A machinery works moves long steel weldments between machining stations on rails set flush in its floor. Each move ties up a crane. The works needs a battery rail cart that runs alone or in a linked set of up to four, each cart carrying one of the weldment's supports. One person walks beside it with a pendant or a radio. Any stop button must stop the whole set.

The hall is dry but dusty, and the cart charges on board to EN 62485. The batteries must come out with the weldment's support in place. The support must also come off and return to the same place.

This is a middle-priced product: cost matters, but downtime matters more. The maker is an ordinary machine builder that cuts, forms, machines, welds and paints, with the usual founders, forgers, moulders, heat treaters and electronics suppliers.

| Need | Target or limit |
|---|---|
| Yearly volume | 40 carts |
| Payload | 2,000 kg, acting up to 130 mm to one side of the track's centre |
| Seat | slopes 10° across the track, 803 mm above the rail at the centre; 160 mm along by 300 mm across |
| Locating face | on the low side, meets the seat 36 mm from centre, leans 5° away from the load; 280 mm high |
| Speed, loaded | 20 to 30 m/min |
| Stop from full speed | within 0.5 m |
| Supply and drive | 24 V, 550 W, 5 h per charge |
| Length over buffers | 1,550 mm |
| Room | 500 mm each side of centre, 1,250 mm above the rail |
| Empty mass | 600 kg |
| Rails | 15 kg/m, head 43 mm, 600 mm centres; inside groove 40 wide, 25 deep |
| End-of-travel ramps | 75 high, 40 wide, starting 355 mm from centre |
| End stops | one end 120 mm above the rail, 560 apart; other end 390 mm, 520 apart |

# The design

**What the off-centre load does**

The weight acts 130 mm to one side, so the wheels don't share it evenly. I allow 550 kg for the cart. The worst wheel then carries 19,620 × (0.5 + 130/600) / 2 + 5,400 / 4 = 8.4 kN. The seat's slope also pushes the weldment sideways with 19,620 × sin 10° = 3.4 kN if I trust no friction. The third case is a run into the end stops.

**Where the batteries and the drive go**

Five hours at the motor's rated 28 A plus 1.8 A for the controls takes 149 Ah. Two 12 V, 180 Ah sealed blocks in series cover that on their nominal capacity. They weigh 54 kg each and are 560 long, so they lie across the cart, near its middle. Lifting them out through the deck would mean removing the weldment's support, which stands right above them. I put them on a tray with 660 mm ball slides, drawn out through one side. Fully out, the blocks stand 50 mm clear of the deck for a hoist. The slides are rated at 225 kg a pair for about 120 kg.

The drive takes the room behind the batteries. A 550 W motor gives 3.5 N m at 1,500 rpm. Through a 40:1 reducer at 85% that is 119 N m at 37.5 rpm. On 200 mm wheels it makes 23.6 m/min; 160 mm wheels would make only 18.8 and miss the target. Rolling resistance of 0.015 and a start at 0.2 m/s² ask for (375 + 510) N × 0.1 m = 89 N m. The controller allows twice the rated current for short peaks, 238 N m. But a reducer better than 89% would then exceed its rated 250, so the limit must come down from 56 A to 50.

The simplest drive would be a hollow reducer straight on the axle. But reducer, motor and brake are 316 long from the output's axis. Pointing inward they would run about 80 mm into the battery bay; pointing outward they would pass the end wall by far. Pointing upward they would fit, but changing the reducer would then mean taking a wheel and a bearing off the axle. So the reducer stands on a shelf above the axle, with the motor toward the tail, and two separate 10B-1 chains, 24 mm apart, run 1:1 down to the axle on double 19-tooth sprockets. At peak torque one chain alone would pull 238 / 0.0482 = 4.9 kN, against a breaking load of 22 kN. Slots let the reducer move 32 mm back, which takes up about 5% of chain wear; both chains are due for change at 3%. A screw sets the sag and stays as a stop. Folded guards close the chains above and below the shelf, with at least 4 mm beside them; in the shelf's slot it is about 3.

The 4 N m spring-applied brake sits on the motor's tail, where its hand release can be reached through an opening in the end wall. It gives 160 N m at the axle, or 1.6 kN at the rail: 0.63 m/s² and about 0.12 m to stop, before reaction time. It acts through the chains, and a single one would leave the cart unbraked if it broke. Either of the two can pass on the 160 N m, a pull of 3.3 kN.

**From the seat down to the rail**

The seat is a 15 mm plate on a welded box of 8 mm plate, 180 by 600. A 20 mm post locates the weldment, with a 20 mm acetal liner that spares its face and can be replaced. If the whole 3.4 kN acted at the post's top, the foot would see 3,400 × 338 / 12,000 = 96 MPa, without counting the gusset behind it. A rib inside the box stands under the post.

The box's 15 mm foot stands on a 20 mm pad welded on the frame; twelve M12 bolts pass through both into tapped cross bars. Two 10 mm dowels, reamed with the foot bolted down, bring it back to its place. The deck is a separate 8 mm plate on each side of the pad, about 20 kg with two screws, so switchgear and drive open up without touching the support.

Two 80 × 60 × 5 tubes run lengthwise. The heavier-loaded one carries 15.5 kN, brought in 310 mm from each leg: 7,750 × 310 / 25,800 = 93 MPa, comfortable for S235. Legs of 60 × 60 × 5 tube go down to the bearings.

Each axle is 50 mm C45 in two UCP210 pillow blocks, mounted foot upward under the legs, so the load presses the foot against the frame and the bolts only hold it there. Bending at the bearing is 8,400 × 76 / 12,270 = 52 MPa. At the 40 mm wheel seat it is 8,400 × 40 / 6,280 = 53 MPa, perhaps double with the notch, against some 250 for C45 in rotating bending.

I could mill the bearing seats after welding, but that means a large machine and a long set-up for each frame. Instead, slotted shims from 0.5 to 2.5 mm bring all four wheels onto the rails, and a jack screw at each block sets the axle square. This costs fitting time, which I accept at 40 a year.

**How it is made**

The frame is sawn tube and bar with laser-cut plate, MAG welded, then painted. This needs no tooling beyond fixtures. Guards, tray, cover and control box are laser-cut and folded. The 160 wheels a year justify a pattern: they are sand-cast in 42CrMo4, turned, broached, hardened and ground in the bore. Axles, spacers and end plates are turned. Motor, reducer, bearings, slides, buffers and switchgear are bought.

**Air, wiring and stops**

Charging 12 cells needs 0.05 × 12 × 8 mA/Ah × 180 Ah = 0.86 m³ of air an hour, or 24 cm² of outlet. Air enters through the open bottom. Six milled grooves of 80 × 6 in the pad, 29 cm², drain the high point over the cells; slots in the end walls add 48 cm².

An 80 A fuse stands on the tray, below the plus pole. Power runs through a keyed plug, isolator and contactor to the controller, then to the motor in one conduit. Hall, brake and link cables use the conduit on the other side. A two-channel safety relay takes the stops of cart, pendant and radio. It drops contactor and brake and separately removes the controller's enable. One contact lies in a loop through all linked carts. Distance is read on the idle axle, which isn't driven and so doesn't slip under power.

The limit-switch rollers start 355 mm from centre. With the cart floating 6 mm, they keep 24 mm on the ramp, and the lever stays 11 clear of it.

**Assembly and service**

The frame is welded, tapped and painted first. Wheelsets are built on the bench, lifted in from below, shimmed and squared. Then come reducer, motor, chains and guards, the control panel, switchgear and harness, then the battery tray, and last the side cover, the deck plates and the weldment's support. The motor leaves through the tail opening; the control panel comes out forward on four screws. With the deck off, four blocks take M16 eye bolts for lifting.

**Check against the brief**

- Payload: to be tested at 120% load. Tubes, axles and post hold by calculation; the foot and cross bars between box and tubes aren't worked out here and must be before release.
- Seat and locating face: met, 180 × 336 mm and 326 mm high, at the given angles.
- Speed: met, 23.6 m/min, except by a set at half speed. Ahead of the ramps, and from switching on until a ramp has set the distance count, it makes only 11.8 and misses the target. Whether the works accepts that is still to be asked; if not, the buffers must take 788 J. Supply and drive: met, 24 V and 550 W.
- Five hours: to be tested. It takes 83% of the nominal capacity, and a five-hour discharge gives less than nominal. The maker's five-hour rating must show 149 Ah, or the blocks must grow.
- Stopping: about 0.12 m plus reaction; to be tested.
- Length: met, 1,400 mm. Room: met, 449 mm from centre at the rail on the lead's hooks, 455 with float, and 1,132 mm high.
- Mass: met on estimates. The specification carries 470 kg; my sum of pieces is nearer 530. To be weighed.
- Rails and ramps: met. The flanges take 15 of the groove's 25 mm depth and, with float, 24.5 of its 40 mm width; the rollers keep 24 mm on the ramps. End stops: buffers match both heights. Two must absorb ½ × 2,550 × 0.393² = 197 J, about 39 mm of travel if each buffer's force rises evenly to 5 kN; to be tested. In a set of four the leading two may meet 4 × 197 = 788 J, which would take 158 mm from buffers 100 long. So the controls halve a set's speed ahead of the ramps, by the distance count, which brings it back to 197 J. The count is lost at switching off, so a set also keeps to half speed from switching on until a ramp has set it again.
- Charging air: met, 29 cm² over the cells for the 24 needed. The rest of EN 62485, such as the distance from cells to sparking contacts, is still to be worked out.
- Dust: not shown. The control box has a gasket, but contactor and controller stand in the open-bottomed body; they need a dust-tight rating or a cover.
- Stopping a whole set: to be tested with four carts. The loop acts through one relay in each; if that sticks, its cart may drive on when another is stopped, so a second, monitored relay must be added in series.
- Batteries out with the support in place: met, through the side. Support back in its place: met, by the two dowels, with at most 0.01 mm of play.
- Volume: the processes suit 40 a year. Cost: not costed; that needs quotes.

Most of these weak spots stay open. The two chains share their sprockets and keys, so a sprocket that comes loose still leaves the cart unbraked: a brake on an axle itself must be added. Nothing reports the first broken chain, and it could foul the other; each chain needs a switch that does. The reducer has little margin at peak torque. The dowel holes are matched to one frame, so supports don't swap freely between carts. The limit rollers and lead hooks stand outside the body, where they can be knocked; the rollers still need deflectors. A bare hook would also catch the leg of whoever walks beside the cart, so a 12 mm rail joins the hooks at their bends, just ahead of their tips, and slopes back to the cover at 45° at both ends, to push a leg aside. Its ends lie inside the wound lead, which still lifts off over it.

design.py (build123d, millimetres) builds the pieces and their assembly, and ends with product, the parts list, where each made piece names the folder of its shop programs. Its other words: bodies: what moves as one, the first standing still; joins: how the copies of a body hold; joints: a tree, each at 0 in the pose drawn; holds_by: the pair that keeps a setting, or hand, or load; stops: copies that meet at the end of a range; couples: gears, screws, belts and cables; rolls: how it runs on the floor; cables: drawn only; order: each copy with the way it comes from, and how far; show: about six seconds of the product at work; along: threaded on before the wire is fixed; carries: the load of its use; yearly: how many are made in a year; spec: the ratings, loads, sizes and flows of such a product; drives: what moves each axis; tools: tool points with their payload; unit: two parts of one bought reducer or screw. Part 1 of 4:

FILE: design.py
"""Battery rail cart, 2 t, with a sloping cradle and a locating post. x runs along the rails; the wheel flanges reach down to z = 0."""
import math

from build123d import *


# Wheels and axles
WHEEL_D = 200
WHEELBASE = 880
WHEEL_W = 70  # tread 55 and flange 15, for 15 kg/m rail at 600 centres
WHEEL_FACE_Y = 330
FLANGE_H, FLANGE_TIP, FLANGE_ROOT = 15, 11, 15  # height, and thickness at tip and root
DISH_R, DISH_DEPTH, DISH_TAPER, DISH_FILLET = (38, 82), 40, 5, 10  # cast hollow in the wheel's back
END_PLATE_D = 90
END_PLATE_T = 12
SEAT_D, SHANK_D, COLLAR_D, COLLAR_L = 40, 50, 55, 10  # steps of the axle; the shank is ground to h6, the seats to m6, the wheels' bores to H7
SEAT_R, HUB_CHAMFER = 1.5, 2  # fillet at the wheel's shoulder, and the chamfer that clears it
AXLE_TAP, AXLE_TAP_DEPTH, AXLE_DRILL_DEPTH = 12, 28, 34
WHEEL_KEY, WHEEL_KEY_SINK = (12, 8, 45), 5  # DIN 6885 A
CHAIN_KEY, CHAIN_KEY_SINK = (14, 9, 36), 5.5  # DIN 6885 A
KEY_CLEAR = 0.3  # over the key, in the hub
SPACER_D, SPACER_BORE = 60, 50.2  # passes the flange's thrust to the bearing's ring
LEAD_IN, SHOULDER_R = 1, 0.8
RAIL_Z = FLANGE_H  # top of the rails, on which the treads run
AXLE_X, AXLE_Z = WHEELBASE / 2, RAIL_Z + WHEEL_D / 2
WHEEL_BACK_Y = WHEEL_FACE_Y - WHEEL_W
HUB_L = WHEEL_W - END_PLATE_T
AXLE_END = WHEEL_BACK_Y + HUB_L - 1  # short of the hub, so that the end plate clamps the wheel
WHEEL_KEY_Y = AXLE_END - 4 - WHEEL_KEY[2] / 2
CHAIN_KEY_Y = COLLAR_L / 2 + 2 + CHAIN_KEY[2] / 2

# Body
DECK_L, DECK_W, DECK_T, DECK_Z = 1250, 660, 8, RAIL_Z + 530
DECK_SEAM = 1  # a plate on each side of the pedestal lifts off, over the switchgear and over the drive
BODY_L, BODY_W, SILL = 1200, 650, RAIL_Z + 100
WALL = 6
ARCH_R = 120
PANEL_OPENING, PANEL_OPENING_Z = (370, 280), RAIL_Z + 290
TAIL_OPENING, TAIL_OPENING_AT = (235, 145), (-62, RAIL_Z + 278)
TAIL_NOTCH, TAIL_NOTCH_Y = (80, 30), -125  # in the sill, under the opening
END_VENT = (400, 6)  # in the top of each end wall, under the deck's overhang; 48 cm2 for both
BUFFER_D, BUFFER_L = 80, 100
BUFFER_LOW, BUFFER_HIGH = (280, RAIL_Z + 120), (260, RAIL_Z + 390)  # y and z; both end walls are pierced for both heights
BUFFER_PLATE_H, BUFFER_PLATE_T, BUFFER_RISE, BUFFER_STUD = 60, 12, 20, 30  # tapped plate behind each buffer; the M12 stud lies above its foot
STRUT_T = 10  # props each high buffer plate against its leg
BAR_TOP = DECK_Z - DECK_T
INNER_X, INNER_Y = BODY_L / 2 - WALL, BODY_W / 2 - WALL

# Pillow block UCP210, foot upward
UCP_H = 57.2  # shaft height
UCP_L = 206  # length of the foot
UCP_A = 60  # width of the foot
UCP_E = 159  # bolt spacing
UCP_HOLE = 20  # bolt slot width
UCP_SLOT = 25  # bolt slot length
UCP_G = 21  # foot thickness at the bolts
UCP_TOP = 114  # height in all
UCP_BODY = 38  # width of the housing round the bearing
UCP_SEAT = 90  # ball seat of the insert
UCP_B = 51.6  # inner ring's length
UCP_SHORT = 19  # inner ring from the middle to its short end
UCP_BO = 24  # insert's outer ring width
UCP_RIM = 62.5  # inner ring's outside
UCP_GRUB, UCP_GRUB_L, UCP_GRUB_TURNS = 10, 8, (0, 120)  # two grub screws, which come with the insert, lock the ring on the axle
UCP_END = 9  # grub screws from the long end
UCP_BEAD = 1.5

# Frame
BAR_W, BAR_T, END_BAR_W = 60, 20, 40  # flat bars under the deck and under the legs
TUBE, BEAM_H, TUBE_WALL, TUBE_R = 60, 80, 5, 10  # legs 60 x 60 x 5, beams 80 x 60 x 5
CAP_T, CAP_PLAY = 3, 0.1  # closes the beams' ends
BEAM_Y = 224  # beam, leg and bearing stand in one plane
LEG_VENT = 8  # in the bearing plate
SHIM_T = 1.5  # picked from 0.5 to 2.5, so that all four wheels bear on level rails
JACK, JACK_L, JACK_GAP, LUG_H = 10, 45, 10, 25  # a screw at each bearing sets the axle square to the track, and stays as its stop
TIE_W, TIE_H = 30, 20  # ties and jack lugs
BEARER_H, BEARER_T = 100, 6  # carry the battery's slides
CONDUIT_D, CONDUIT_WALL, CONDUIT_L, CONDUIT_X = 40, 2, 280, 40
LIFT, LIFT_DEPTH, LIFT_W, LIFT_H = 16, 32, 40, 60  # four blocks under the deck plates seat DIN 580 M16 eye bolts: shank 27, collar 35
DECK_SCREW = 8
BEARING_BOLT = 16
BEAM_TOP = BAR_TOP - BAR_T
BEAM_Z = BEAM_TOP - BEAM_H / 2
BEAM_L = WHEELBASE + TUBE
END_BAR_X = (BEAM_L - END_BAR_W) / 2
PLATE_Z = AXLE_Z + UCP_H + SHIM_T  # underside of the bearing plates
PLATE_IN, PLATE_OUT = UCP_L / 2 + JACK_GAP + TIE_H, INNER_X - AXLE_X  # from the axle to the jack lug's end, and to the end wall
JACK_DROP = SHIM_T + UCP_G / 2
LEG_FOOT = PLATE_Z + BAR_T
LEG_L = BEAM_TOP - BEAM_H - LEG_FOOT
FRAME_IN, FRAME_OUT = BEAM_Y - TUBE / 2, BEAM_Y + TUBE / 2
SPACER_L = WHEEL_BACK_Y - BEAM_Y - UCP_SHORT
BUFFER_X = INNER_X - BUFFER_PLATE_T
STRUT_L, STRUT_Y = BUFFER_X - BEAM_L / 2, FRAME_OUT - TUBE_R - STRUT_T / 2
TIE_Z = (PLATE_Z + TIE_H / 2, LEG_FOOT + LEG_L - TIE_H / 2)
CONDUIT_Y = FRAME_IN - CONDUIT_D / 2

# Pedestal and post
PAD_L, PAD_T, PAD_WINDOW = 300, 20, (180, 560)  # welded on the frame, between the deck plates; the window lightens it
# Charging 12 cells of 180 Ah asks for 0.86 m3 of air an hour, or 24 cm2 of outlet (EN 62485); it comes in through the open bottom
PAD_VENT, PAD_VENT_PITCH = (80, 6), 228  # three grooves in each long side of the pad, 29 cm2 in all, drain the highest room over the cells
PAD_SEAM = 2  # the pad is two like halves, which meet in its middle vents and fit the mill
PAD_LEDGE = 10  # of the bar below, for the deck plate's edge
FOOT_T = 15
BOLT_X, BOLT_PITCH, BOLT_COUNT, BOLT = 120, 114, 6, 12
DOWEL_D, DOWEL_L = 10, 30  # m6; foot, pad and bar are reamed H7 together from above, with the pedestal bolted down
PEDESTAL_L, PEDESTAL_W = 180, 600
PEDESTAL_T = 8
CRADLE_Z, CRADLE_SLOPE, CRADLE_T, CRADLE_LIP = RAIL_Z + 803, 10, 15, 15
VENT_D, VENT_AT = 12, (-10, RAIL_Z + 650)
POST_Y, POST_H, POST_T, POST_LEAN = -56, 338, 20, 5
LINER_T = 20
LINER_GAP, LINER_SINK = 12, 1  # clear of the post's weld; screw heads below the face
LINER_SCREW, LINER_PITCH, LINER_MIDDLE = 10, (110, 125), 172
GUSSET_T, GUSSET_TOE, GUSSET_LAND, GUSSET_H, GUSSET_TIP = 15, -275, 70, 322, 12
FOOT_TOP = BAR_TOP + PAD_T + FOOT_T
PEDESTAL_BAR_X = PAD_L / 2 + PAD_LEDGE - BAR_W / 2
BOLT_YS = [(k - (BOLT_COUNT - 1) / 2) * BOLT_PITCH for k in range(BOLT_COUNT)]
PEDESTAL_BOLTS = [(x, y) for x in (-BOLT_X, BOLT_X) for y in BOLT_YS]
PAD_VENT_YS = [k * PAD_VENT_PITCH for k in (-1, 0, 1)]
DECK_SCREWS = [(END_BAR_X, y) for y in (BOLT_YS[0], BOLT_YS[-1])]
DOWELS = [(s * BOLT_X, s * BOLT_PITCH) for s in (-1, 1)]  # each between two bolts
LINER_SCREWS = [(x * LINER_PITCH[0] / 2, LINER_MIDDLE + k * LINER_PITCH[1]) for x in (-1, 1) for k in (-1, 0, 1)]

# Drive
CHAIN_PITCH, CHAIN_ROLLER, CHAIN_LINKS, TEETH = 15.875, 10.16, 50, 19  # ISO 606 10B-1
CHAIN_INSIDE, CHAIN_INNER, CHAIN_OUTER, CHAIN_PIN, CHAIN_PIN_L, CHAIN_H = 9.65, 13.28, 16.6, 5.08, 19.6, 14.7  # ISO 606 10B-1
CHAIN_SPACING = 24  # two separate chains, so that one can break; the clips of their connecting links face +y, and pass between them
SPROCKET_OD, SPROCKET_T, SPROCKET_HUB, SPROCKET_SCREW_Z = 103.5, 9.1, 74, 12  # the set screws stand between the two rows of teeth
AXLE_HUB_L, OUTPUT_HUB_L = 40, 50  # each key bears 65 MPa at the rated torque
RATIO, MOTOR_RPM, MOTOR_NM, EFFICIENCY = 40, 1500, 3.5, 0.85
REDUCER_FOOT, REDUCER_BACK, REDUCER_FRONT, REDUCER_FACE, REDUCER_W = 100, 63, 100, 140, 120  # from the output's axis to foot, back, front and motor; width
REDUCER_BOLTS = [(x, y) for x in (-28, 82) for y in (-50, 50)]  # M10, in its foot
OUTPUT_D, OUTPUT_L, OUTPUT_NECK, OUTPUT_SHOULDER = 30, 60, 35, 65  # the shoulder: from the case's middle
OUTPUT_KEY, OUTPUT_KEY_SINK = (8, 7, 50), 4  # DIN 6885 A
MOTOR_SIDE, MOTOR_L, MOTOR_FLANGE = 110, 140, 10
MOTOR_SPIGOT, MOTOR_CIRCLE, MOTOR_SHAFT, MOTOR_SHAFT_L, TAIL_SHAFT = 80, 100, 19, 40, 14  # IEC 80 B14 face
MOTOR_TERMINALS, MOTOR_BOX_H = (35, 55, 75, 95), 85  # U, V, W and Hall plug: behind the flange, and above the axis
BRAKE_D, BRAKE_L, BRAKE_CIRCLE, BRAKE_DISC = 87, 36, 72, 6
SHELF_T, SHELF_END, SHELF_LAP = 10, 515, 12  # the shelf laps on the bearing plates
SLACKEN, TAKE_UP = 4, 32  # the reducer slides so far forward and back from its place with a new chain: 24 of centres, 1.5 pitches
TENSION_L, TENSION_Y, TENSION_GAP = 70, -80, 9  # an M10 screw pushes the reducer back until the chain sags 5, and stays as its stop
CHAIN_SLOT, CHAIN_SLOT_W = (240, 458), 53  # from and to, along x, and the width for both chains, between the case's hangers; slot and case stay 20 under the taut lower strand at full take-up
HAND_HOLE, HAND_HOLE_AT = (176, 96), (360, 100)
GUARD_T, GUARD_R, GUARD_W, GUARD_SIDE, GUARD_FOOT = 1.5, 65, 66, 24, 26  # its side stands 7 from the reducer, too near for a finger
GUARD_BACK, GUARD_TOE = TAKE_UP + 61, 166  # from the reducer's output; the guard lifts out between the bars under the deck
GUARD_SCREWS = (-54, 86)  # along x, from the reducer's output
CASE_R, CASE_W, CASE_SLOT, CASE_SLOPE = 60, 67, 58, 45  # round the axle's sprocket, and up to the end of the shelf's slot
HANGER_W, HANGER_T, CASE_SCREWS = 104, 5, [(-41, -60), (41, -60)]  # M5
AXLE_NM = MOTOR_NM * RATIO * EFFICIENCY
SPROCKET_PCD = CHAIN_PITCH / math.sin(math.pi / TEETH)
CHAIN_CENTRES = (CHAIN_LINKS - TEETH) * CHAIN_PITCH / 2
SHELF_Z = LEG_FOOT + SHELF_T
OUTPUT_Z = SHELF_Z + REDUCER_FOOT
CHAIN_SLOPE = math.degrees(math.asin((OUTPUT_Z - AXLE_Z) / CHAIN_CENTRES))
OUTPUT_X = AXLE_X - CHAIN_CENTRES * math.cos(math.radians(CHAIN_SLOPE))
CHAIN_Y = -(COLLAR_L + SPROCKET_T) / 2
MOTOR_Y = -COLLAR_L / 2 - OUTPUT_HUB_L - OUTPUT_SHOULDER
OUTPUT_TURN = 90 - CHAIN_SLOPE + 3 * 360 / TEETH  # teeth lie between the chain's rollers
AXLE_TURN = OUTPUT_TURN - 180 / TEETH
HANGER_H = SHELF_Z - SHELF_T - AXLE_Z
MOTOR_X = OUTPUT_X + REDUCER_FACE
SLOT_MIDDLE = (SLACKEN - TAKE_UP) / 2
GUARD_HOLES = [(OUTPUT_X + x, CHAIN_Y + GUARD_SIDE + GUARD_FOOT / 2 + 1) for x in GUARD_SCREWS]

# Battery bay and side cover
BAY_X = 45
BATTERY_W, BATTERY_L, BATTERY_H, BATTERY_GAP = 125, 560, 316, 10  # 12 V 180 Ah front-terminal blocks; the tie rods stand between them
POLE_X, POLE_Y, POLE_H = 35, -258, 298
LEDGE_L, LEDGE_H = 55, 290  # the poles stand on this step, under their cover
TRAY_T, TRAY_W, TRAY_L, TRAY_H, TRAY_Z = 3, 272, 628, 90, RAIL_Z + 75
SLIDE_L, SLIDE_T, SLIDE_HEIGHTS = 660, 3, (76, 62, 48)  # fixed, middle and tray rail; they draw the blocks 50 clear of the pad, for a hoist
SLIDE_DEEP = 19.4  # the slide runs in a space of 19 to 19.8
SLIDE_SHIM, SLIDE_SHIM_T = (40, 70), 3  # picked from 1 to 5 at each screw, so that the rails stand parallel at that space in the welded and painted frame
SLIDE_BALL, SLIDE_BALL_Z, SLIDE_Z = 6, 13, RAIL_Z + 139
SLIDE_BACK, SLIDE_LEVER = 3, 10  # from the far wall; the front ends and their levers reach through the hatch into the cover
SLIDE_HOLES = [70 + 175 * k for k in range(4)]  # M5, back from the front end
HANDLE_D, HANDLE_PITCH, HANDLE_REACH, HANDLE_TAP = 12, 120, 35, 12  # M6
CHOCK, CHOCK_L = 20, 100  # a square bar at each end of the blocks
ROD_Y, ROD_L, ROD_DROP = 170, 355, 18  # M8, tightened to 5 N m; they end under the tray
ANCHOR_W, ANCHOR_L, ANCHOR_T = 40, 80, 8  # tapped for a rod, under the floor on which both blocks stand
CLAMP_W, CLAMP_T, CLAMP_L = 60, 6, 400  # lies on both blocks' full-height tops, behind the pole covers
STRIP_W, STRIP_T, STRIP_SPAN, FUSE_Z = 40, 5, (-180, 60), RAIL_Z + 285  # stands on the tray, and carries the main fuse under the plus pole
FUSE_L, FUSE_H, FUSE_ENTRY, FUSE_HOLES = 76, 32, 18, [(0, -46), (0, 46)]  # M5
CONNECTOR_L, CONNECTOR_T, CONNECTOR_NOSE, CONNECTOR_EAR, PLUG_L = 48, 18, 14, (12, 18, 8), 36  # behind the hatch's lintel, mouth downward; M4
BATTERY_PLUG_X, BATTERY_PLUG_W, PENDANT_PLUG_W = 2, 36, 28
HATCH_TOP = RAIL_Z + 420
COVER_T, COVER_W, COVER_H, COVER_DEPTH, COVER_Z, COVER_EAR = 2, 340, 345, 35, RAIL_Z + 268, 24
COVER_SCREWS = [(x * (COVER_W / 2 + 13), z * 140) for x in (-1, 1) for z in (-1, 0, 1)]  # M6
HOOK_D, HOOK_REACH, HOOK_RISE, HOOK_R, HOOK_X, HOOK_Z = 12, 80, 45, 20, 55, RAIL_Z + 403
HOOK_RAIL_END = 155  # from the cover's middle; the rail meets the cover here, inside the wound lead, which so lifts off over it
HOOK_BAR_W, HOOK_BAR_T, HOOK_HOLE = 40, 6, 12.2  # the hooks go through the cover into this bar
LEAD_GLAND_AT, PENDANT_AT = (95, RAIL_Z + 175), (45, RAIL_Z + 362)
PENDANT_L, PENDANT_W, PENDANT_T = 160, 52, 40
MAGNETS, MAGNET_D, MAGNET_T = [(-50, 0), (50, 0)], 30, 5  # in the pendant's back
BAY_W = TRAY_W + 2 * (SLIDE_DEEP + SLIDE_SHIM_T)
SLIDE_FRONT = INNER_Y - SLIDE_BACK - SLIDE_L
SLIDE_YS = [SLIDE_FRONT + y for y in SLIDE_HOLES]
CHOCK_Y = (BATTERY_L + CHOCK) / 2 + 1
BATTERY_Z = TRAY_Z + TRAY_T
BATTERY_XS = [BAY_X + s * (BATTERY_W + BATTERY_GAP) / 2 for s in (-1, 1)]
POLE_XS = [x + s * POLE_X for x in BATTERY_XS for s in (-1, 1)]  # plus, minus, plus, minus
POLE_Z = BATTERY_Z + POLE_H
CONNECTOR_Z = HATCH_TOP + 1
CONNECTORS = [(BATTERY_PLUG_X, BATTERY_PLUG_W), (LEAD_GLAND_AT[0], PENDANT_PLUG_W)]
CONNECTOR_SCREWS = [(x + s * (width + CONNECTOR_EAR[0]) / 2, CONNECTOR_Z + CONNECTOR_EAR[1] / 2) for x, width in CONNECTORS for s in (-1, 1)]
COVER_Y = -BODY_W / 2 - COVER_DEPTH
HOOK_ROOT = COVER_T + HOOK_BAR_T

# Control box
RECESS_T, RECESS_GAP = 2, 2  # an open niche; with the box on it, it comes out through the end wall on four screws
RECESS_SCREW_Y, GLAND_WINDOW = 120, (284, 32)
BOX_T, BOX_W, BOX_H, BOX_DEPTH, BOX_Z, BOX_RIM = 1.5, 320, 160, 120, RAIL_Z + 262, 18
BOX_SCREWS = [(x, y) for x in (-146, 146) for y in (-20, 62)]  # M6, from behind
LID_SCREWS = [(x, y) for x in (-149.5, 149.5) for y in (-60, 60)]  # M4
LID_T, LID_LIP, LID_PLAY = 2, 16, 2.5
GASKET_T, GASKET_GAP, LID_SPACER_D = 6, 4, 8  # the lid is screwed down on spacers, and squeezes the foam by a third
CONTROL_PITCH, CONTROL_Z, CONTROL_HOLE = 78, RAIL_Z + 275, 22.3  # IEC 60947-5-1 panel hole
CONTROL_NOTCH = (3.2, 24.1)  # IEC 60947-5-1: stops the button turning
AERIAL_AT, AERIAL_L = (-20, 35), 50  # on the box's top
SMALL_HOLE, KEY_AT, SOUNDER_AT, LAMP_AT = 16.2, (-128, CONTROL_Z), (45, RAIL_Z + 222), (-65, RAIL_Z + 222)
GLAND_COUNT, GLAND_PITCH, GLAND_Z = 9, 31, RAIL_Z + 204  # M16 x 1.5
RAIL_L, RAIL_AT, RAIL_STUDS = 180, (-50, 12), 166  # EN 60715 rail 35 x 7.5
PLC_W, RECEIVER_W, MODULE_H, MODULE_LEDGE, MODULE_DEPTH = 72, 53, 90, 44, 60  # DIN 43880 housings
SAFETY_W, SAFETY_STEPS = 22.5, [(99, 70), (74, 92), (48, 114)]  # safety relay: height and depth of each tier
KEY_DEPTH = 40
PLUG_H = 9  # top of the board's plug headers
BOARD_L, BOARD_W, BOARD_T, BOARD_AT, BOARD_INSET, STANDOFF_L = 98, 106, 1.6, (91, 20), 4.5, 10
BOARD_PLUGS = {"supply": (-30, -45), "coil": (-8, -45), "brake": (14, -45), "enable": (29, -45), "pendant": (42, -20), "tail": (42, 20),
               "plc": (19, 45), "radio": (-19, 45), "key": (19, 30), "buttons": (-15, 30), "safety": (-42, 5)}
BOARD_PITCH = 3.81
ISOLATOR_AT = (-110, RAIL_Z + 372)
BREAKER_YS, BREAKER_HOLE, BREAKER_DEPTH, BREAKER_TABS = (-60, -25), 12.2, 45, 18  # charging and control, beside the isolator
RECESS_W, RECESS_H = [size - 2 * RECESS_GAP for size in PANEL_OPENING]
RECESS_X = -AXLE_X - TUBE / 2
BOX_X = RECESS_X - RECESS_T
LID_X = BOX_X - BOX_DEPTH - GASKET_GAP - LID_T
GLAND_YS = [((GLAND_COUNT - 1) / 2 - k) * GLAND_PITCH for k in range(GLAND_COUNT)]
BOARD_HOLES = [(x * (BOARD_L / 2 - BOARD_INSET), y * (BOARD_W / 2 - BOARD_INSET)) for x in (-1, 1) for y in (-1, 1)]
STUDS = [(RAIL_AT[0] + s * RAIL_STUDS / 2, RAIL_AT[1]) for s in (-1, 1)]
STANDOFFS = [(BOARD_AT[0] + x, BOARD_AT[1] + y) for x, y in BOARD_HOLES]

# Push buttons, 22 mm
BUTTON_BEZEL = 29.5  # bezel diameter
BUTTON_BEZEL_H = 11  # bezel height
BUTTON_THREAD = 22  # barrel thread, major diameter
BUTTON_BUTTON = 22.5  # button diameter
BUTTON_RAISE = 6  # button's top above the bezel
BUTTON_TRAVEL = 4  # button travel
BUTTON_PANEL = 2  # panel thickness for which the nut is drawn
BUTTON_BLOCKS = [-10, 10]  # x of each contact block's middle
BUTTON_BLOCK_L = 40  # contact block length, along y
BUTTON_DEPTH = 52  # depth behind the panel's front

# Emergency stop, 22 mm
STOP_D = 22  # threaded body in the hole
STOP_COLLAR = 29.5  # collar diameter
STOP_COLLAR_H = 11  # collar height
STOP_HEAD = 40  # mushroom head diameter
STOP_HEAD_H = 19  # head height
STOP_RISE = 39  # head's top above the panel, without a key
STOP_TRAVEL = 5  # travel to the latch
STOP_PANEL = 2  # panel thickness that it is drawn for
STOP_MAX_PANEL = 5  # thickest panel
STOP_NUT = 29  # fixing ring diameter
STOP_NUT_H = 6  # fixing ring height
STOP_DEEP = 47  # depth behind the panel's front, without solder tabs
STOP_BLOCK_W = 10  # width of one contact block
STOP_BLOCK_L = 38  # length of the contact blocks
STOP_BLOCKS = 2  # contact blocks side by side
STOP_SCREW = 5.5  # head of a terminal screw, turned from behind (0: solder tabs)

# Switchgear, sensors and sockets
POWER_T, POWER_W, POWER_H, POWER_Z, POWER_PITCH = 5, 480, 116, RAIL_Z + 290, 80
CONTACTOR_Y, CONTROLLER_Y, GEAR_FOOT = -85, 55, 4
CONTACTOR_HOLES = [(0, -44), (0, 44)]  # M5
CONTROLLER_HOLES = [(x, y) for x in (-78, 78) for y in (-40, 40)]  # M5
CONTACTOR_STUDS, CONTACTOR_H, COIL_PLUG = [(-15, 14), (15, 14)], 70, (0, -24)
CONTROLLER_STUDS, CONTROLLER_H = [(25 * k, 30) for k in range(-2, 3)], 58  # B+, B-, U, V, W
CONTROLLER_PLUGS = [(-35, -30), (0, -30), (35, -30)]  # commands, enable, Hall sensors
ENCODER_D, ENCODER_RIM, ENCODER_HUB, ENCODER_L, ENCODER_GAP = 81.5, 10, 66, 18, 0.5
READER_L, READER_W, READER_PITCH, READER_SCREW_X = 25, 35, 28, 17
ENCODER_BRACKET_T, ENCODER_BRACKET_SCREWS, READER_SET = 3, (18, 40), 6  # slots set the reader's gap
SWITCH_X, SWITCH_Z, SWITCH_T, SWITCH_SCREWS = -290, RAIL_Z + 66, 25, (58, 88)
SWITCH_BRACKET, SWITCH_BRACKET_T = (64, 85), 4
LEVER_L, LEVER_DROP, LEVER_T, LEVER_Y = 140, 18, 4, 334  # swings outside the wall, and ahead of the side cover
FLANGE_PLAY, CAM_CLEAR = 6, 11  # the cart floats so far each way on its rails; room that is then left between the lever's hub and the track's cam
CAM_Y = LEVER_Y + LEVER_T + FLANGE_PLAY + CAM_CLEAR  # the cam, 75 high and 40 wide with ramps of 30 degrees, lies from here outward
ROLLER_D, ROLLER_W = 22, 30  # it stands out on its pin, and keeps 24 on the cam at full play
SWITCH_SHAFT, SWITCH_BOSS, SWITCH_LUG, SWITCH_TRAVEL = 10, 9, 20, 70
SOCKET_PLATE, SOCKET_PLATE_AT, SOCKET_PLATE_T, SOCKET_ZS = (120, 150), (10, RAIL_Z + 265), 3, (RAIL_Z + 275, RAIL_Z + 228)  # charging and cart-to-cart link
SWITCH_Y = INNER_Y - SWITCH_BRACKET_T
POWER_X = -AXLE_X + TUBE / 2
POWER_SCREWS = [(y, z) for y in (-BEAM_Y, BEAM_Y) for z in (-POWER_PITCH / 2, POWER_PITCH / 2)]
GEAR_HOLES = [(y + u, v) for y, holes in ((CONTACTOR_Y, CONTACTOR_HOLES), (CONTROLLER_Y, CONTROLLER_HOLES)) for u, v in holes]
READER_X = ENCODER_D / 2 + ENCODER_GAP
READER_HOLES = [(READER_X + READER_SCREW_X, s * READER_PITCH / 2) for s in (-1, 1)]
ENCODER_BRACKET_Y = COLLAR_L / 2 - ENCODER_BRACKET_T

# Fasteners
CLEARANCE = {3: 3.4, 4: 4.5, 5: 5.5, 6: 6.6, 8: 9, 10: 11, 12: 13.5}
PITCH = {3: 0.5, 4: 0.7, 5: 0.8, 6: 1, 8: 1.25, 10: 1.5, 12: 1.75, 16: 2}
HEXAGON = {3: (5.5, 2, 2.4), 4: (7, 2.8, 3.2), 6: (10, 4, 5.2), 8: (13, 5.3, 6.8), 10: (16, 6.4, 8.4), 12: (18, 7.5, 10.8), 16: (24, 10, 14.8)}  # across flats, head, nut
CAP_HEAD = {3: (5.5, 2.5), 4: (7, 3), 5: (8.5, 4), 6: (10, 5), 8: (13, 6)}  # ISO 4762: diameter, key
BUTTON_HEAD = {3: (5.7, 1.65, 2), 4: (7.6, 2.2, 2.5), 5: (9.5, 2.75, 3), 6: (10.5, 3.3, 4)}  # ISO 7380: diameter, height, key
LOCK_NUT = {3: 4, 8: 9.2, 10: 11.4}  # ISO 7040: height over the insert
WASHER = {3: (3.2, 7, 0.5), 4: (4.3, 9, 0.8), 10: (10.5, 20, 2), 12: (13, 24, 2.5), 16: (17, 30, 3)}  # ISO 7089; the M4 is of nylon, and seals the lid's holes
CLINCH = {4: (5.4, 7.9, 2), 5: (6.4, 8.7, 2), 6: (8.7, 11, 4)}  # shank, body, height
STANDOFF_D = 4.2
SUNK_HEAD = 2.24  # ISO 10642: head over thread

LOW = (Align.CENTER, Align.CENTER, Align.MIN)
HIGH = (Align.CENTER, Align.CENTER, Align.MAX)
PX, NX, PY, NY, UP, DOWN = (1, 0, 0), (-1, 0, 0), (0, 1, 0), (0, -1, 0), (0, 0, 1), (0, 0, -1)


def tan(degrees):
    return math.tan(math.radians(degrees))


def cos(degrees):
    return math.cos(math.radians(degrees))


def sin(degrees):
    return math.sin(math.radians(degrees))


def at(x, y, z, way=UP):
    """A place whose z axis points along way; on an upright face its y axis points up."""
    return Plane((x, y, z), x_dir=(-way[1], way[0], 0) if way[2] == 0 else PX, z_dir=way).location


def cradle_top(y):
    return CRADLE_Z + y * tan(CRADLE_SLOPE)


def under_cradle(y):
    """Height of the pedestal's walls at y."""
    return cradle_top(y) - CRADLE_T / cos(CRADLE_SLOPE) - FOOT_TOP


def fold(middle, out, t, *legs, straight_only=False):
    """Section of a folded edge that leaves a flat sheet at middle, toward out. Legs are (angle, flat length); inside radius t."""
    plane = Plane((*middle, t / 2), x_dir=(*out, 0), z_dir=Vector(*out, 0).cross(Vector(UP)))
    point, way, sides = Vector(0, 0), Vector(1, 0), ([], [])
    for angle, length in legs:
        centre = point + way.rotate(Axis.Z, math.copysign(90, angle)) * 1.5 * t
        stations = [(centre + (point - centre).rotate(Axis.Z, a), way.rotate(Axis.Z, a)) for a in (0, angle / 2, angle)]
        point, way = stations[-1][0] + stations[-1][1] * length, stations[-1][1]
        for side, turn in zip(sides, (90, -90)):
            a, b, c, d = [p + w.rotate(Axis.Z, turn) * t / 2 for p, w in (*stations, (point, way))]
            side += [Edge.make_line(c, d)] if straight_only else [Edge.make_three_point_arc(a, b, c), Edge.make_line(c, d)]
    ends = [Edge.make_line(sides[0][k] @ u, sides[1][k] @ u) for k, u in ((0, 0), (-1, 1))]
    return plane * Face(Wire([ends[0], *sides[0], ends[1], *sides[1]]))


def pan(length, width, depth, t, rim=0):
    """Four sides folded up from a sheet; rim: how far the two ends are turned in at the top."""
    # The corners are welded shut before coating; the beads are left out
    with BuildPart() as sheet:
        Box(length - 4 * t, width - 4 * t, t, align=LOW)
        for out in ((1, 0), (-1, 0), (0, 1), (0, -1)):
            middle = (out[0] * (length / 2 - 2 * t), out[1] * (width / 2 - 2 * t))
            half = (width if out[0] else length) / 2 - 2 * t
            side = (90, depth - (4 if rim and out[0] else 2) * t)
            extrude(fold(middle, out, t, side), half, both=True)
            extrude(fold(middle, out, t, side, straight_only=True), half + t - 0.2, both=True)
            if rim and out[0]:
                extrude(fold(middle, out, t, side, (90, rim - 2 * t)), half, both=True)
    return sheet.part


# ---------------------------------------------------------------- frame
def make_long_beam():
    with BuildPart() as beam:
        with BuildSketch(Plane.YZ):
            RectangleRounded(TUBE, BEAM_H, TUBE_R)
            RectangleRounded(TUBE - 2 * TUBE_WALL, BEAM_H - 2 * TUBE_WALL, TUBE_R - TUBE_WALL, mode=Mode.SUBTRACT)
        extrude(amount=BEAM_L / 2, both=True)
    return beam.part


def make_beam_cap():
    inset = TUBE_WALL + CAP_PLAY
    with BuildPart() as cap:
        with BuildSketch():
            RectangleRounded(TUBE - 2 * inset, BEAM_H - 2 * inset, TUBE_R - inset)
        extrude(amount=CAP_T)
    return cap.part


def make_rear_leg():
    with BuildPart() as leg:
        with BuildSketch():
            RectangleRounded(TUBE, TUBE, TUBE_R)
            RectangleRounded(TUBE - 2 * TUBE_WALL, TUBE - 2 * TUBE_WALL, TUBE_R - TUBE_WALL, mode=Mode.SUBTRACT)
        extrude(amount=LEG_L)
    return leg.part


def make_front_leg():
    with BuildPart() as leg:
        add(make_rear_leg())
        with Locations(at(TUBE / 2, 0, POWER_Z - LEG_FOOT, PX)), GridLocations(0, POWER_PITCH, 1, 2):
            Hole(2.5, 2 * TUBE_WALL)  # M5, for the power plate
    return leg.part


def make_pedestal_bar():
    with BuildPart() as bar:
        with Locations((PEDESTAL_BAR_X, 0)):
            Box(BAR_W, 2 * INNER_Y, BAR_T, align=HIGH)
        with Locations(*[(BOLT_X, y) for y in BOLT_YS]):
            Hole(BOLT / 2)
        with Locations(DOWELS[1]):
            Hole(DOWEL_D / 2)
    return bar.part


def make_end_bar():
    with BuildPart() as bar:
        Box(END_BAR_W, 2 * INNER_Y, BAR_T, align=HIGH)
        with Locations((0, BOLT_YS[0]), (0, BOLT_YS[-1])):
            Hole(DECK_SCREW / 2)
    return bar.part


def make_lifting_block():
    with BuildPart() as block:
        Box(LIFT_W, LIFT_W, LIFT_H, align=HIGH)
        Hole((LIFT - PITCH[LIFT]) / 2)
        Hole(LIFT / 2, LIFT_DEPTH)
    return block.part


def make_bearing_plate():
    """Lies between leg and pillow block; +x runs to the end wall."""
    with BuildPart() as plate:
        with Locations(((PLATE_OUT - PLATE_IN) / 2, 0)):
            Box(PLATE_IN + PLATE_OUT, BAR_W, BAR_T, align=LOW)
        with GridLocations(UCP_E, 0, 2, 1):
            Hole(BEARING_BOLT / 2)
        Hole(LEG_VENT / 2)
    return plate.part


def make_jack_lug():
    with BuildPart() as lug:
        Box(TIE_H, TIE_W, LUG_H, align=HIGH)
        with Locations(at(0, 0, -JACK_DROP, PX)):
            Hole(JACK / 2)
    return lug.part


def make_bearing_shim():
    """Slides in from the cart's middle, past the slackened bolts."""
    with BuildPart() as shim:
        with BuildSketch():
            RectangleRounded(UCP_L, UCP_A, 4)
            with Locations((0, UCP_A / 2)), GridLocations(UCP_E, 0, 2, 1):
                SlotCenterToCenter(UCP_A, BEARING_BOLT + 2, rotation=90, mode=Mode.SUBTRACT)
        extrude(amount=SHIM_T)
    return shim.part


def make_upper_tie():
    with BuildPart() as tie:
        Box(TIE_W, 2 * FRAME_IN, TIE_H)
        with Locations(*[at(0, y, 0, PX) for y in (-RECESS_SCREW_Y, RECESS_SCREW_Y)]):
            Hole(3)  # M6, for the panel recess
    return tie.part


def make_lower_tie():
    with BuildPart() as tie:
        add(make_upper_tie())
        with Locations(*[at(0, ENCODER_BRACKET_Y + y, 0, PX) for y in ENCODER_BRACKET_SCREWS]):
            Hole(3)  # M6, for the encoder bracket
    return tie.part


def make_slide_bearer():
    with BuildPart() as bar:
        Box(BEARER_T, 2 * INNER_Y, BEARER_H, align=HIGH)
        with Locations(*[at(0, y, SLIDE_Z - LEG_FOOT, PX) for y in SLIDE_YS]):
            Hole(2.5)  # M5
    return bar.part


def make_conduit():
    with BuildPart() as tube:
        with BuildSketch(Plane.YZ):
            Circle(CONDUIT_D / 2)
            Circle(CONDUIT_D / 2 - CONDUIT_WALL, mode=Mode.SUBTRACT)
        extrude(amount=CONDUIT_L / 2, both=True)
    return tube.part


def make_conduit_bush():
    with BuildPart() as bush:
        Cylinder(CONDUIT_D / 2, 3, align=LOW)
        Cylinder(CONDUIT_D / 2 - CONDUIT_WALL, 12, align=HIGH)
        with Locations((0, 0, -4), (0, 0, -9)):
            Cone(CONDUIT_D / 2 - CONDUIT_WALL - 0.1, CONDUIT_D / 2 - CONDUIT_WALL + 0.5, 3)  # ribs that grip the bore
        Hole(CONDUIT_D / 2 - CONDUIT_WALL - 1.5)
        fillet(bush.edges().group_by(Axis.Z)[-1], 1.5)
    return bush.part


def make_drive_shelf():
    """Its front edge lies on the rear bearer, its sides on the bearing plates, ahead of the legs."""
    start, legs = BAY_X + BAY_W / 2 + BEARER_T / 2, AXLE_X - TUBE / 2 - 5
    with BuildPart() as shelf:
        with BuildSketch():
            with Locations(((start + SHELF_END) / 2, 0)):
                RectangleRounded(SHELF_END - start, 2 * FRAME_IN, 5)
            with Locations(((start + legs) / 2, 0)):
                RectangleRounded(legs - start, 2 * (FRAME_IN + SHELF_LAP), 5)
            with Locations((OUTPUT_X, CHAIN_Y + GUARD_SIDE - GUARD_W / 2)):
                RectangleRounded(2 * GUARD_BACK, GUARD_W, 5)  # a tongue shuts the guard from below
            with Locations((sum(CHAIN_SLOT) / 2, CHAIN_Y + GUARD_SIDE - (GUARD_T + CASE_W) / 2)):
                RectangleRounded(CHAIN_SLOT[1] - CHAIN_SLOT[0], CHAIN_SLOT_W, 6, mode=Mode.SUBTRACT)
            with Locations(HAND_HOLE_AT):
                RectangleRounded(*HAND_HOLE, 20, mode=Mode.SUBTRACT)
            with Locations(*[(OUTPUT_X + SLOT_MIDDLE + x, MOTOR_Y + y) for x, y in REDUCER_BOLTS]):
                SlotCenterToCenter(SLACKEN + TAKE_UP, CLEARANCE[10], mode=Mode.SUBTRACT)
        extrude(amount=SHELF_T)
        with Locations(*GUARD_HOLES):
            Hole(3)  # M6
    return shelf.part


def make_plain_side():
    with BuildPart() as wall:
        with BuildSketch():
            with Locations((0, (SILL + BAR_TOP) / 2)):
                Rectangle(2 * INNER_X, BAR_TOP - SILL)
            with Locations((-AXLE_X, AXLE_Z), (AXLE_X, AXLE_Z)):
                Circle(ARCH_R, mode=Mode.SUBTRACT)
        extrude(amount=WALL)
    return wall.part


def make_hatch_side():
    with BuildPart() as wall:
        add(make_plain_side())
        with BuildSketch():
            with Locations((BAY_X, HATCH_TOP)):
                RectangleRounded(BAY_W, HATCH_TOP, 20, align=(Align.CENTER, Align.MAX))  # the batteries slide out here
        extrude(amount=WALL, mode=Mode.SUBTRACT)
        with Locations(*[(BAY_X + x, COVER_Z + z) for x, z in COVER_SCREWS]):
            Hole(3)  # M6
        with Locations(*CONNECTOR_SCREWS):
            Hole(CLEARANCE[4] / 2)
    return wall.part


def end_wall(opening, middle, notch_y=None):
    with BuildPart() as wall:
        with BuildSketch():
            with Locations((0, (SILL + BAR_TOP) / 2)):
                Rectangle(BODY_W, BAR_TOP - SILL)
            with Locations(middle):
                RectangleRounded(*opening, 4, mode=Mode.SUBTRACT)
            with Locations((0, BAR_TOP)):
                RectangleRounded(END_VENT[0], 2 * END_VENT[1], 4, mode=Mode.SUBTRACT)
            if notch_y is not None:
                with Locations((notch_y, SILL)):
                    RectangleRounded(TAIL_NOTCH[0], 2 * TAIL_NOTCH[1], 10, mode=Mode.SUBTRACT)
            with Locations(*[(s * y, z) for y, z in (BUFFER_LOW, BUFFER_HIGH) for s in (-1, 1)]):
                Circle(CLEARANCE[12] / 2, mode=Mode.SUBTRACT)
        extrude(amount=WALL)
    return wall.part


def make_panel_end():
    return end_wall(PANEL_OPENING, (0, PANEL_OPENING_Z))


def make_tail_end():
    return end_wall(TAIL_OPENING, TAIL_OPENING_AT, TAIL_NOTCH_Y)


def buffer_plate(y, inside, height):
    with BuildPart() as plate:
        with BuildSketch():
            with Locations((inside, -BUFFER_RISE)):
                Rectangle(INNER_Y - inside, height, align=(Align.MIN, Align.MIN))
        extrude(amount=BUFFER_PLATE_T)
        with Locations((y, 0)):
            Hole(6)  # M12
    return plate.part


def make_low_buffer_plate():
    """Its top edge is welded under the bearing plate."""
    return buffer_plate(BUFFER_LOW[0], FRAME_IN, PLATE_Z - BUFFER_LOW[1] + BUFFER_RISE)


def make_high_buffer_plate():
    return buffer_plate(BUFFER_HIGH[0], STRUT_Y - STRUT_T / 2, BUFFER_PLATE_H)


def make_high_strut():
    with BuildPart() as bar:
        Box(STRUT_L, STRUT_T, BUFFER_PLATE_H, align=LOW)
    return bar.part


def make_socket_plate():
    with BuildPart() as plate:
        with BuildSketch():
            with Locations(SOCKET_PLATE_AT):
                RectangleRounded(*SOCKET_PLATE, 4)
            with Locations(*[(0, z) for z in SOCKET_ZS]):
                Circle(CONTROL_HOLE / 2, mode=Mode.SUBTRACT)
        extrude(amount=SOCKET_PLATE_T)
    return plate.part


def make_switch_bracket():
    with BuildPart() as plate:
        with BuildSketch():
            with Locations((0, -14)):
                RectangleRounded(*SWITCH_BRACKET, 4, align=(Align.CENTER, Align.MIN))
            with GridLocations(SWITCH_SCREWS[1] - SWITCH_SCREWS[0], 0, 2, 1):
                SlotCenterToCenter(8, CLEARANCE[4], rotation=90, mode=Mode.SUBTRACT)  # sets the roller's height
        extrude(amount=SWITCH_BRACKET_T)
    return plate.part


def make_deck():
    """One of the two plates, from the pad to the cart's end."""
    start = PAD_L / 2 + DECK_SEAM
    with BuildPart() as deck:
        with BuildSketch() as outline:
            with Locations((start, 0)):
                Rectangle(DECK_L / 2 - start, DECK_W, align=(Align.MIN, Align.CENTER))
            fillet(outline.vertices().group_by(Axis.X)[-1], 8)
        extrude(amount=DECK_T)
        with Locations(*[(x, y, DECK_T) for x, y in DECK_SCREWS]):
            CounterSinkHole(CLEARANCE[DECK_SCREW] / 2, SUNK_HEAD * DECK_SCREW / 2, counter_sink_angle=90)
    return deck.part


# ---------------------------------------------------------------- pedestal and post
def bolted_plate(thickness):
    with BuildPart() as plate:
        with BuildSketch():
            RectangleRounded(PAD_L, DECK_W, 3)
        extrude(amount=thickness)
        with Locations(*PEDESTAL_BOLTS):
            Hole(CLEARANCE[BOLT] / 2)
        with Locations(*DOWELS):
            Hole(DOWEL_D / 2)
    return plate.part


def make_deck_pad():
    """One of its two halves."""
    with BuildPart() as pad:
        add(bolted_plate(PAD_T))
        with BuildSketch():
            RectangleRounded(*PAD_WINDOW, 20)
        extrude(amount=PAD_T, mode=Mode.SUBTRACT)
        with Locations(*[(0, y, PAD_T) for y in PAD_VENT_YS]):
            Box(PAD_L, *PAD_VENT, align=HIGH, mode=Mode.SUBTRACT)
        split(bisect_by=Plane.ZX.offset(PAD_SEAM / 2))
    return pad.part


def make_pedestal_foot():
    return bolted_plate(FOOT_T)


def make_pedestal_cheek():
    half = PEDESTAL_W / 2
    with BuildPart() as cheek:
        with BuildSketch():
            Polygon((-half, 0), (half, 0), (half, under_cradle(half)), (-half, under_cradle(-half)), align=None)
            with Locations((VENT_AT[0], VENT_AT[1] - FOOT_TOP)):
                Circle(VENT_D / 2, mode=Mode.SUBTRACT)
        extrude(amount=PEDESTAL_T)
    return cheek.part


def cross_wall(y, snipe=0):
    with BuildPart() as wall:
        with BuildSketch() as outline:
            Rectangle(PEDESTAL_L - 2 * PEDESTAL_T, under_cradle(y), align=(Align.CENTER, Align.MIN))
            if snipe:
                chamfer(outline.vertices(), snipe)  # passes the cheeks' welds and vents the box
        extrude(amount=PEDESTAL_T)
    return wall.part


def make_pedestal_high_end():
    return cross_wall(PEDESTAL_W / 2 - PEDESTAL_T)


def make_pedestal_low_end():
    return cross_wall(-PEDESTAL_W / 2)


def make_pedestal_rib():
    return cross_wall(POST_Y - PEDESTAL_T, 15)


def make_cradle():
    high, low = PEDESTAL_W / 2 / cos(CRADLE_SLOPE), -(PEDESTAL_W / 2 + CRADLE_LIP) / cos(CRADLE_SLOPE)
    with BuildPart() as plate:
        with BuildSketch():
            with Locations((0, (high + low) / 2)):
                RectangleRounded(PEDESTAL_L, high - low, 3)
        extrude(amount=CRADLE_T)
    return plate.part


def make_post():
    heel = -POST_T * tan(CRADLE_SLOPE - POST_LEAN)
    with BuildPart() as post:
        with BuildSketch(Plane.YZ):
            Polygon((-POST_T, heel), (0, 0), (0, POST_H), (-POST_T, POST_H), align=None)
        extrude(amount=PEDESTAL_L / 2, both=True)
        with Locations(*[at(x, 0, z, PY) for x, z in LINER_SCREWS]):
            Hole(CLEARANCE[LINER_SCREW] / 2)
    return post.part


def make_post_liner():
    with BuildPart() as liner:
        with Locations((0, LINER_T / 2, LINER_GAP)):
            Box(PEDESTAL_L, LINER_T, POST_H - LINER_GAP, align=LOW)
        with Locations(*[at(x, LINER_T, z, PY) for x, z in LINER_SCREWS]):
            CounterSinkHole(CLEARANCE[LINER_SCREW] / 2, SUNK_HEAD * LINER_SCREW / 2 + LINER_SINK, counter_sink_angle=90)
    return liner.part


def make_gusset():
    foot, lean = Vector(POST_Y, cradle_top(POST_Y)), Vector(-sin(POST_LEAN), cos(POST_LEAN))
    back = lean.rotate(Axis.Z, 90)
    heel = foot + back * POST_T - lean * POST_T * tan(CRADLE_SLOPE - POST_LEAN)
    top = foot + back * POST_T + lean * GUSSET_H
    toe = Vector(GUSSET_TOE, cradle_top(GUSSET_TOE))
    with BuildPart() as gusset:
        with BuildSketch():
            Polygon(toe, heel, top, top + back * GUSSET_TIP, toe + Vector(0, GUSSET_LAND), align=None)
        extrude(amount=GUSSET_T)
    return gusset.part


# ---------------------------------------------------------------- wheelsets
def dish():
    """Section of the hollow in the wheel's back."""
    with BuildSketch(Plane.XZ) as section:
        Polygon((DISH_R[0] - DISH_TAPER, -DISH_DEPTH), (DISH_R[1] + DISH_TAPER, -DISH_DEPTH), (DISH_R[1] - DISH_TAPER, DISH_DEPTH), (DISH_R[0] + DISH_TAPER, DISH_DEPTH), align=None)
        fillet(section.vertices().group_by(Axis.Y)[-1], DISH_FILLET)
    return section.sketch

def make_wheel():
    r, rim, bore, recess = WHEEL_D / 2, WHEEL_D / 2 + FLANGE_H, SEAT_D / 2, END_PLATE_D / 2 + 0.5
    with BuildPart() as wheel:
        with BuildSketch(Plane.XZ) as section:
            Polygon((bore, HUB_CHAMFER), (bore + HUB_CHAMFER, 0), (rim - 3, 0), (rim, 3), (rim, FLANGE_TIP - 2), (rim - 2, FLANGE_TIP), (r, FLANGE_ROOT), (r, WHEEL_W - 2), (r - 2, WHEEL_W),
                    (recess + LEAD_IN, WHEEL_W), (recess, WHEEL_W - LEAD_IN), (recess, HUB_L), (bore + LEAD_IN, HUB_L), (bore, HUB_L - LEAD_IN), align=None)
            fillet(section.vertices().sort_by_distance((r, FLANGE_ROOT))[0], 4)
            fillet(section.vertices().sort_by_distance((recess, HUB_L))[0], SHOULDER_R)
        revolve(axis=Axis.Z)
        revolve(dish(), Axis.Z, mode=Mode.SUBTRACT)
        Box(bore + WHEEL_KEY[1] - WHEEL_KEY_SINK + KEY_CLEAR, WHEEL_KEY[0], WHEEL_W, align=(Align.MIN, Align.CENTER, Align.MIN), mode=Mode.SUBTRACT)
    return wheel.part


def make_idle_axle():
    seat, shank, collar = SEAT_D / 2, SHANK_D / 2, COLLAR_D / 2
    with BuildPart() as axle:
        with BuildSketch(Plane.XZ) as section:
            Polygon((0, 0), (collar, 0), (collar, COLLAR_L / 2), (shank, COLLAR_L / 2), (shank, WHEEL_BACK_Y - 0.5), (shank - 0.5, WHEEL_BACK_Y), (seat, WHEEL_BACK_Y),
                    (seat, AXLE_END - LEAD_IN), (seat - LEAD_IN, AXLE_END), (0, AXLE_END), align=None)
            fillet(section.vertices().sort_by_distance((shank, COLLAR_L / 2))[0], SHOULDER_R)
            fillet(section.vertices().sort_by_distance((seat, WHEEL_BACK_Y))[0], SEAT_R)
        revolve(axis=Axis.Z)
        with Locations((0, 0, AXLE_END)):
            CounterSinkHole(AXLE_TAP / 2, AXLE_TAP / 2 + 0.5, AXLE_TAP_DEPTH, 90)
            Hole((AXLE_TAP - PITCH[AXLE_TAP]) / 2, AXLE_DRILL_DEPTH)
        with BuildSketch(at(seat, 0, WHEEL_KEY_Y, PX)):
            SlotOverall(WHEEL_KEY[2], WHEEL_KEY[0], rotation=90)
        extrude(amount=-WHEEL_KEY_SINK, mode=Mode.SUBTRACT)
        mirror(about=Plane.XY)
    return axle.part


def make_drive_axle():
    with BuildPart() as axle:
        add(make_idle_axle())
        with BuildSketch(at(SHANK_D / 2, 0, CHAIN_KEY_Y, PX)):
            SlotOverall(CHAIN_KEY[2], CHAIN_KEY[0], rotation=90)
        extrude(amount=-CHAIN_KEY_SINK, mode=Mode.SUBTRACT)
    return axle.part


def make_spacer():
    with BuildPart() as spacer:
        Cylinder(SPACER_D / 2, SPACER_L, align=LOW)
        Hole(SPACER_BORE / 2)
        chamfer(spacer.edges().filter_by(GeomType.CIRCLE), LEAD_IN / 2)
    return spacer.part


def make_end_plate():
    with BuildPart() as plate:
        Cylinder(END_PLATE_D / 2, END_PLATE_T, align=LOW)
        chamfer(plate.edges().filter_by(GeomType.CIRCLE), LEAD_IN)
        with Locations((0, 0, END_PLATE_T)):
            CounterSinkHole(CLEARANCE[AXLE_TAP] / 2, SUNK_HEAD * AXLE_TAP / 2, counter_sink_angle=90)
    return plate.part


def make_key(width, height, length):
    with BuildPart() as key:
        with BuildSketch():
            SlotOverall(length, width)
        extrude(amount=height)
        chamfer(key.edges().filter_by(Plane.XY), 0.5)
    return key.part


def make_ucp_housing():
    hub = UCP_TOP - UCP_H
    with BuildPart() as housing:
        with BuildSketch():
            RectangleRounded(UCP_L, UCP_A, 0.3 * UCP_A)
        extrude(amount=UCP_G)
        fillet(housing.edges().group_by(Axis.Z)[-1], 2)
        with BuildSketch(Plane.XZ):
            with Locations((0, UCP_H)):
                Circle(hub)
            Polygon((-1.12 * hub, 0.5 * UCP_G), (1.12 * hub, 0.5 * UCP_G), (hub, UCP_H), (-hub, UCP_H), align=None)
        extrude(amount=UCP_BODY / 2, both=True)
        with Locations(Pos(0, 0, UCP_H) * Rot(0, 40, 0)):  # the grease nipple
            Cylinder(3.5, hub + 3, align=LOW)
            Cylinder(2.2, hub + 7, align=LOW)
        with Locations((0, 0, UCP_H)):
            Sphere(UCP_SEAT / 2 + 0.2, mode=Mode.SUBTRACT)  # the insert swivels in this seat
        with Locations((0, UCP_BODY / 2, UCP_H)):
            Box(UCP_BO + 0.6, UCP_BODY, UCP_SEAT + 0.4, mode=Mode.SUBTRACT)  # the insert goes in here, turned on edge
        Box(1.7 * hub, UCP_A - 14, 0.6 * UCP_G, mode=Mode.SUBTRACT)  # the foot is hollow
        with BuildSketch():
            with GridLocations(UCP_E, 0, 2, 1):
                SlotOverall(UCP_SLOT, UCP_HOLE)
        extrude(amount=UCP_G, mode=Mode.SUBTRACT)
    return housing.part


def make_ucp_outer_ring():
    with BuildPart() as ring:
        Sphere(UCP_SEAT / 2)
        Cylinder(UCP_SEAT, UCP_BO, mode=Mode.INTERSECT)
        Cylinder(UCP_RIM / 2 + 0.05, UCP_BO, mode=Mode.SUBTRACT)
        Torus(UCP_RIM / 2, UCP_BEAD + 0.05, mode=Mode.SUBTRACT)
        with Locations((0, 0, -UCP_BO / 2), (0, 0, UCP_BO / 2)):
            Cylinder(0.2 * UCP_RIM + 0.3 * UCP_SEAT, 2.4, mode=Mode.SUBTRACT)  # the seals lie a little deep
    return Location((0, 0, UCP_H), (90, 0, 0)) * ring.part


def make_ucp_inner_ring():
    """Along z, from its short end."""
    with BuildPart() as ring:
        Cylinder(UCP_RIM / 2, UCP_B, align=LOW)
        chamfer(ring.edges().filter_by(GeomType.CIRCLE), 0.6)
        with Locations((0, 0, UCP_SHORT)):
            Torus(UCP_RIM / 2, UCP_BEAD)
        Hole(SHANK_D / 2)
        with Locations(*[Rot(0, 0, turn) * at(0, 0, UCP_B - UCP_END, PX) for turn in UCP_GRUB_TURNS]):
            Cylinder(UCP_GRUB / 2, UCP_RIM, align=LOW, mode=Mode.SUBTRACT)
    return ring.part


# ---------------------------------------------------------------- drive
def make_sprocket(bore, length, key, sink, screw):
    """Teeth about z = 0 and, for the second chain, z = CHAIN_SPACING; hub toward +z, keyway and a tooth gap toward +x."""
    tip, pitch, seat = SPROCKET_OD / 2, SPROCKET_PCD / 2, 0.505 * CHAIN_ROLLER
    face, root, thin = SPROCKET_T / 2, tip - CHAIN_PITCH / 2, 0.13 * CHAIN_PITCH
    rim = [(SPROCKET_HUB / 2, -face), (root, -face), (tip, thin - face), (tip, face - thin), (root, face), (SPROCKET_HUB / 2, face)]
    with BuildPart() as sprocket:
        with BuildSketch(Plane.XZ):
            Polygon((bore / 2, LEAD_IN - face), (bore / 2 + LEAD_IN, -face), *[(r, row + z) for row in (0, CHAIN_SPACING) for r, z in rim],
                    (SPROCKET_HUB / 2, length - face), (bore / 2 + LEAD_IN, length - face), (bore / 2, length - face - LEAD_IN), align=None)
        revolve(axis=Axis.Z)
        with BuildSketch(mode=Mode.PRIVATE) as gap:
            with BuildLine():
                x, y = pitch - seat * cos(68), seat * sin(68)
                ThreePointArc((x, y), (pitch - seat, 0), (x, -y))
                Polyline((x, -y), (x + 7, -y - 7 * tan(22)), (x + 7, y + 7 * tan(22)), (x, y))
            make_face()
        with BuildSketch(Plane.XY, Plane.XY.offset(CHAIN_SPACING)):
            with PolarLocations(0, TEETH):
                add(gap.sketch)
        extrude(amount=face, both=True, mode=Mode.SUBTRACT)
        Box(bore / 2 + key[1] - sink + KEY_CLEAR, key[0], 2 * length, align=(Align.MIN, Align.CENTER, Align.CENTER), mode=Mode.SUBTRACT)
        with Locations(at(0, 0, SPROCKET_SCREW_Z, PX), at(0, 0, SPROCKET_SCREW_Z, PY)):
            Cylinder(screw / 2, SPROCKET_HUB, align=LOW, mode=Mode.SUBTRACT)
    return sprocket.part


def chain_pins():
    run, radius = (CHAIN_LINKS - TEETH) / 2, SPROCKET_PCD / 2
    half = [Vector(k * CHAIN_PITCH, radius) if k < run else Vector(CHAIN_CENTRES, 0) + Vector(0, radius).rotate(Axis.Z, (run - k) * 360 / TEETH) for k in range(CHAIN_LINKS // 2)]
    return half + [Vector(CHAIN_CENTRES, 0) - p for p in half]


def make_chain():
    # Both strands stand straight, without their sag
    pins = chain_pins()
    links = [Location((p + q) / 2, (0, 0, math.degrees(math.atan2(q.Y - p.Y, q.X - p.X)))) for p, q in zip(pins, pins[1:] + pins[:1])]
    with BuildPart() as chain:
        for first, inside, outside in ((0, CHAIN_INSIDE, CHAIN_INNER), (1, CHAIN_INNER + 0.2, CHAIN_OUTER)):
            with BuildSketch(Plane.XY.offset(inside / 2), Plane.XY.offset(-outside / 2)):
                with Locations(*links[first::2]):
                    SlotCenterToCenter(CHAIN_PITCH, CHAIN_H)
            extrude(amount=(outside - inside) / 2)
        with Locations(*pins):
            Cylinder(CHAIN_ROLLER / 2, CHAIN_INSIDE)
            Cylinder(CHAIN_PIN / 2, CHAIN_PIN_L)
    return chain.part


def make_reducer_case():
    """Output along y, motor toward +x."""
    with BuildPart() as case:
        with BuildSketch(Plane.XZ) as side:
            with Locations((-REDUCER_BACK, -REDUCER_FOOT)):
                Rectangle(REDUCER_BACK + REDUCER_FRONT, REDUCER_FOOT + REDUCER_BACK, align=(Align.MIN, Align.MIN))
            fillet(side.vertices().group_by(Axis.Y)[-1], 30)
        extrude(amount=REDUCER_W / 2, both=True)
        with Locations(at(0, 0, 0, PY)):
            Cylinder(42, REDUCER_W + 6)  # bearing bosses with lip seals
        with Locations(at(REDUCER_FACE, 0, 0, PX)):
            Cylinder(50, REDUCER_FACE - REDUCER_BACK, align=HIGH)
        with BuildSketch(Plane.YZ.offset(REDUCER_FACE)):
            RectangleRounded(MOTOR_SIDE, MOTOR_SIDE, 12)
        extrude(amount=-16)
        with Locations(at(0, 0, 0, PY)):
            Cylinder(REDUCER_BACK - 8, REDUCER_W - 24, mode=Mode.SUBTRACT)  # gear room
            Hole(OUTPUT_NECK / 2 + 0.05)
        with Locations(at(REDUCER_FACE, 0, 0, PX)):
            CounterBoreHole(15.05, MOTOR_SPIGOT / 2, 3.5, REDUCER_FACE - 40)
            with Locations((0, 0, -30)):
                Cylinder(23.55, 9.1, mode=Mode.SUBTRACT)  # bearing seat
            with PolarLocations(MOTOR_CIRCLE / 2, 4, 45):
                Hole(3, 15)
        with Locations(*[at(x, y, -REDUCER_FOOT, DOWN) for x, y in REDUCER_BOLTS]):
            Hole(5, 22)
    return case.part


def make_reducer_output():
    """Along z, which points away from the sprocket."""
    with BuildPart() as shaft:
        with Locations((0, 0, -OUTPUT_SHOULDER)):
            Cylinder(OUTPUT_D / 2, OUTPUT_L, align=HIGH)
            Cylinder(OUTPUT_NECK / 2, OUTPUT_SHOULDER + REDUCER_W / 2, align=LOW)
        chamfer(shaft.edges().group_by(Axis.Z)[0], LEAD_IN)
        with Locations((0, 0, 14)):
            Cone(40, 52, 22, align=LOW)  # bevel wheel
        with BuildSketch(at(OUTPUT_D / 2 - OUTPUT_KEY_SINK, 0, -OUTPUT_SHOULDER - OUTPUT_L / 2, PX)):
            SlotOverall(OUTPUT_KEY[2], OUTPUT_KEY[0], rotation=90)
        extrude(amount=OUTPUT_KEY[1])
    return shaft.part


def make_reducer_input():
    """Hollow input shaft; z = 0 is the motor's flange."""
    with BuildPart() as shaft:
        with Locations((0, 0, -5)):
            Cylinder(15, 45, align=HIGH)
            Cylinder(13, REDUCER_FACE - 30, align=HIGH)  # pinion
            with Locations((0, 0, -25)):
                Cylinder(23.5, 9)  # bearing
            Cylinder(MOTOR_SHAFT / 2, MOTOR_SHAFT_L - 3, align=HIGH, mode=Mode.SUBTRACT)
            Box(12.3, 6, MOTOR_SHAFT_L - 3, align=(Align.MIN, Align.CENTER, Align.MAX), mode=Mode.SUBTRACT)
    return shaft.part
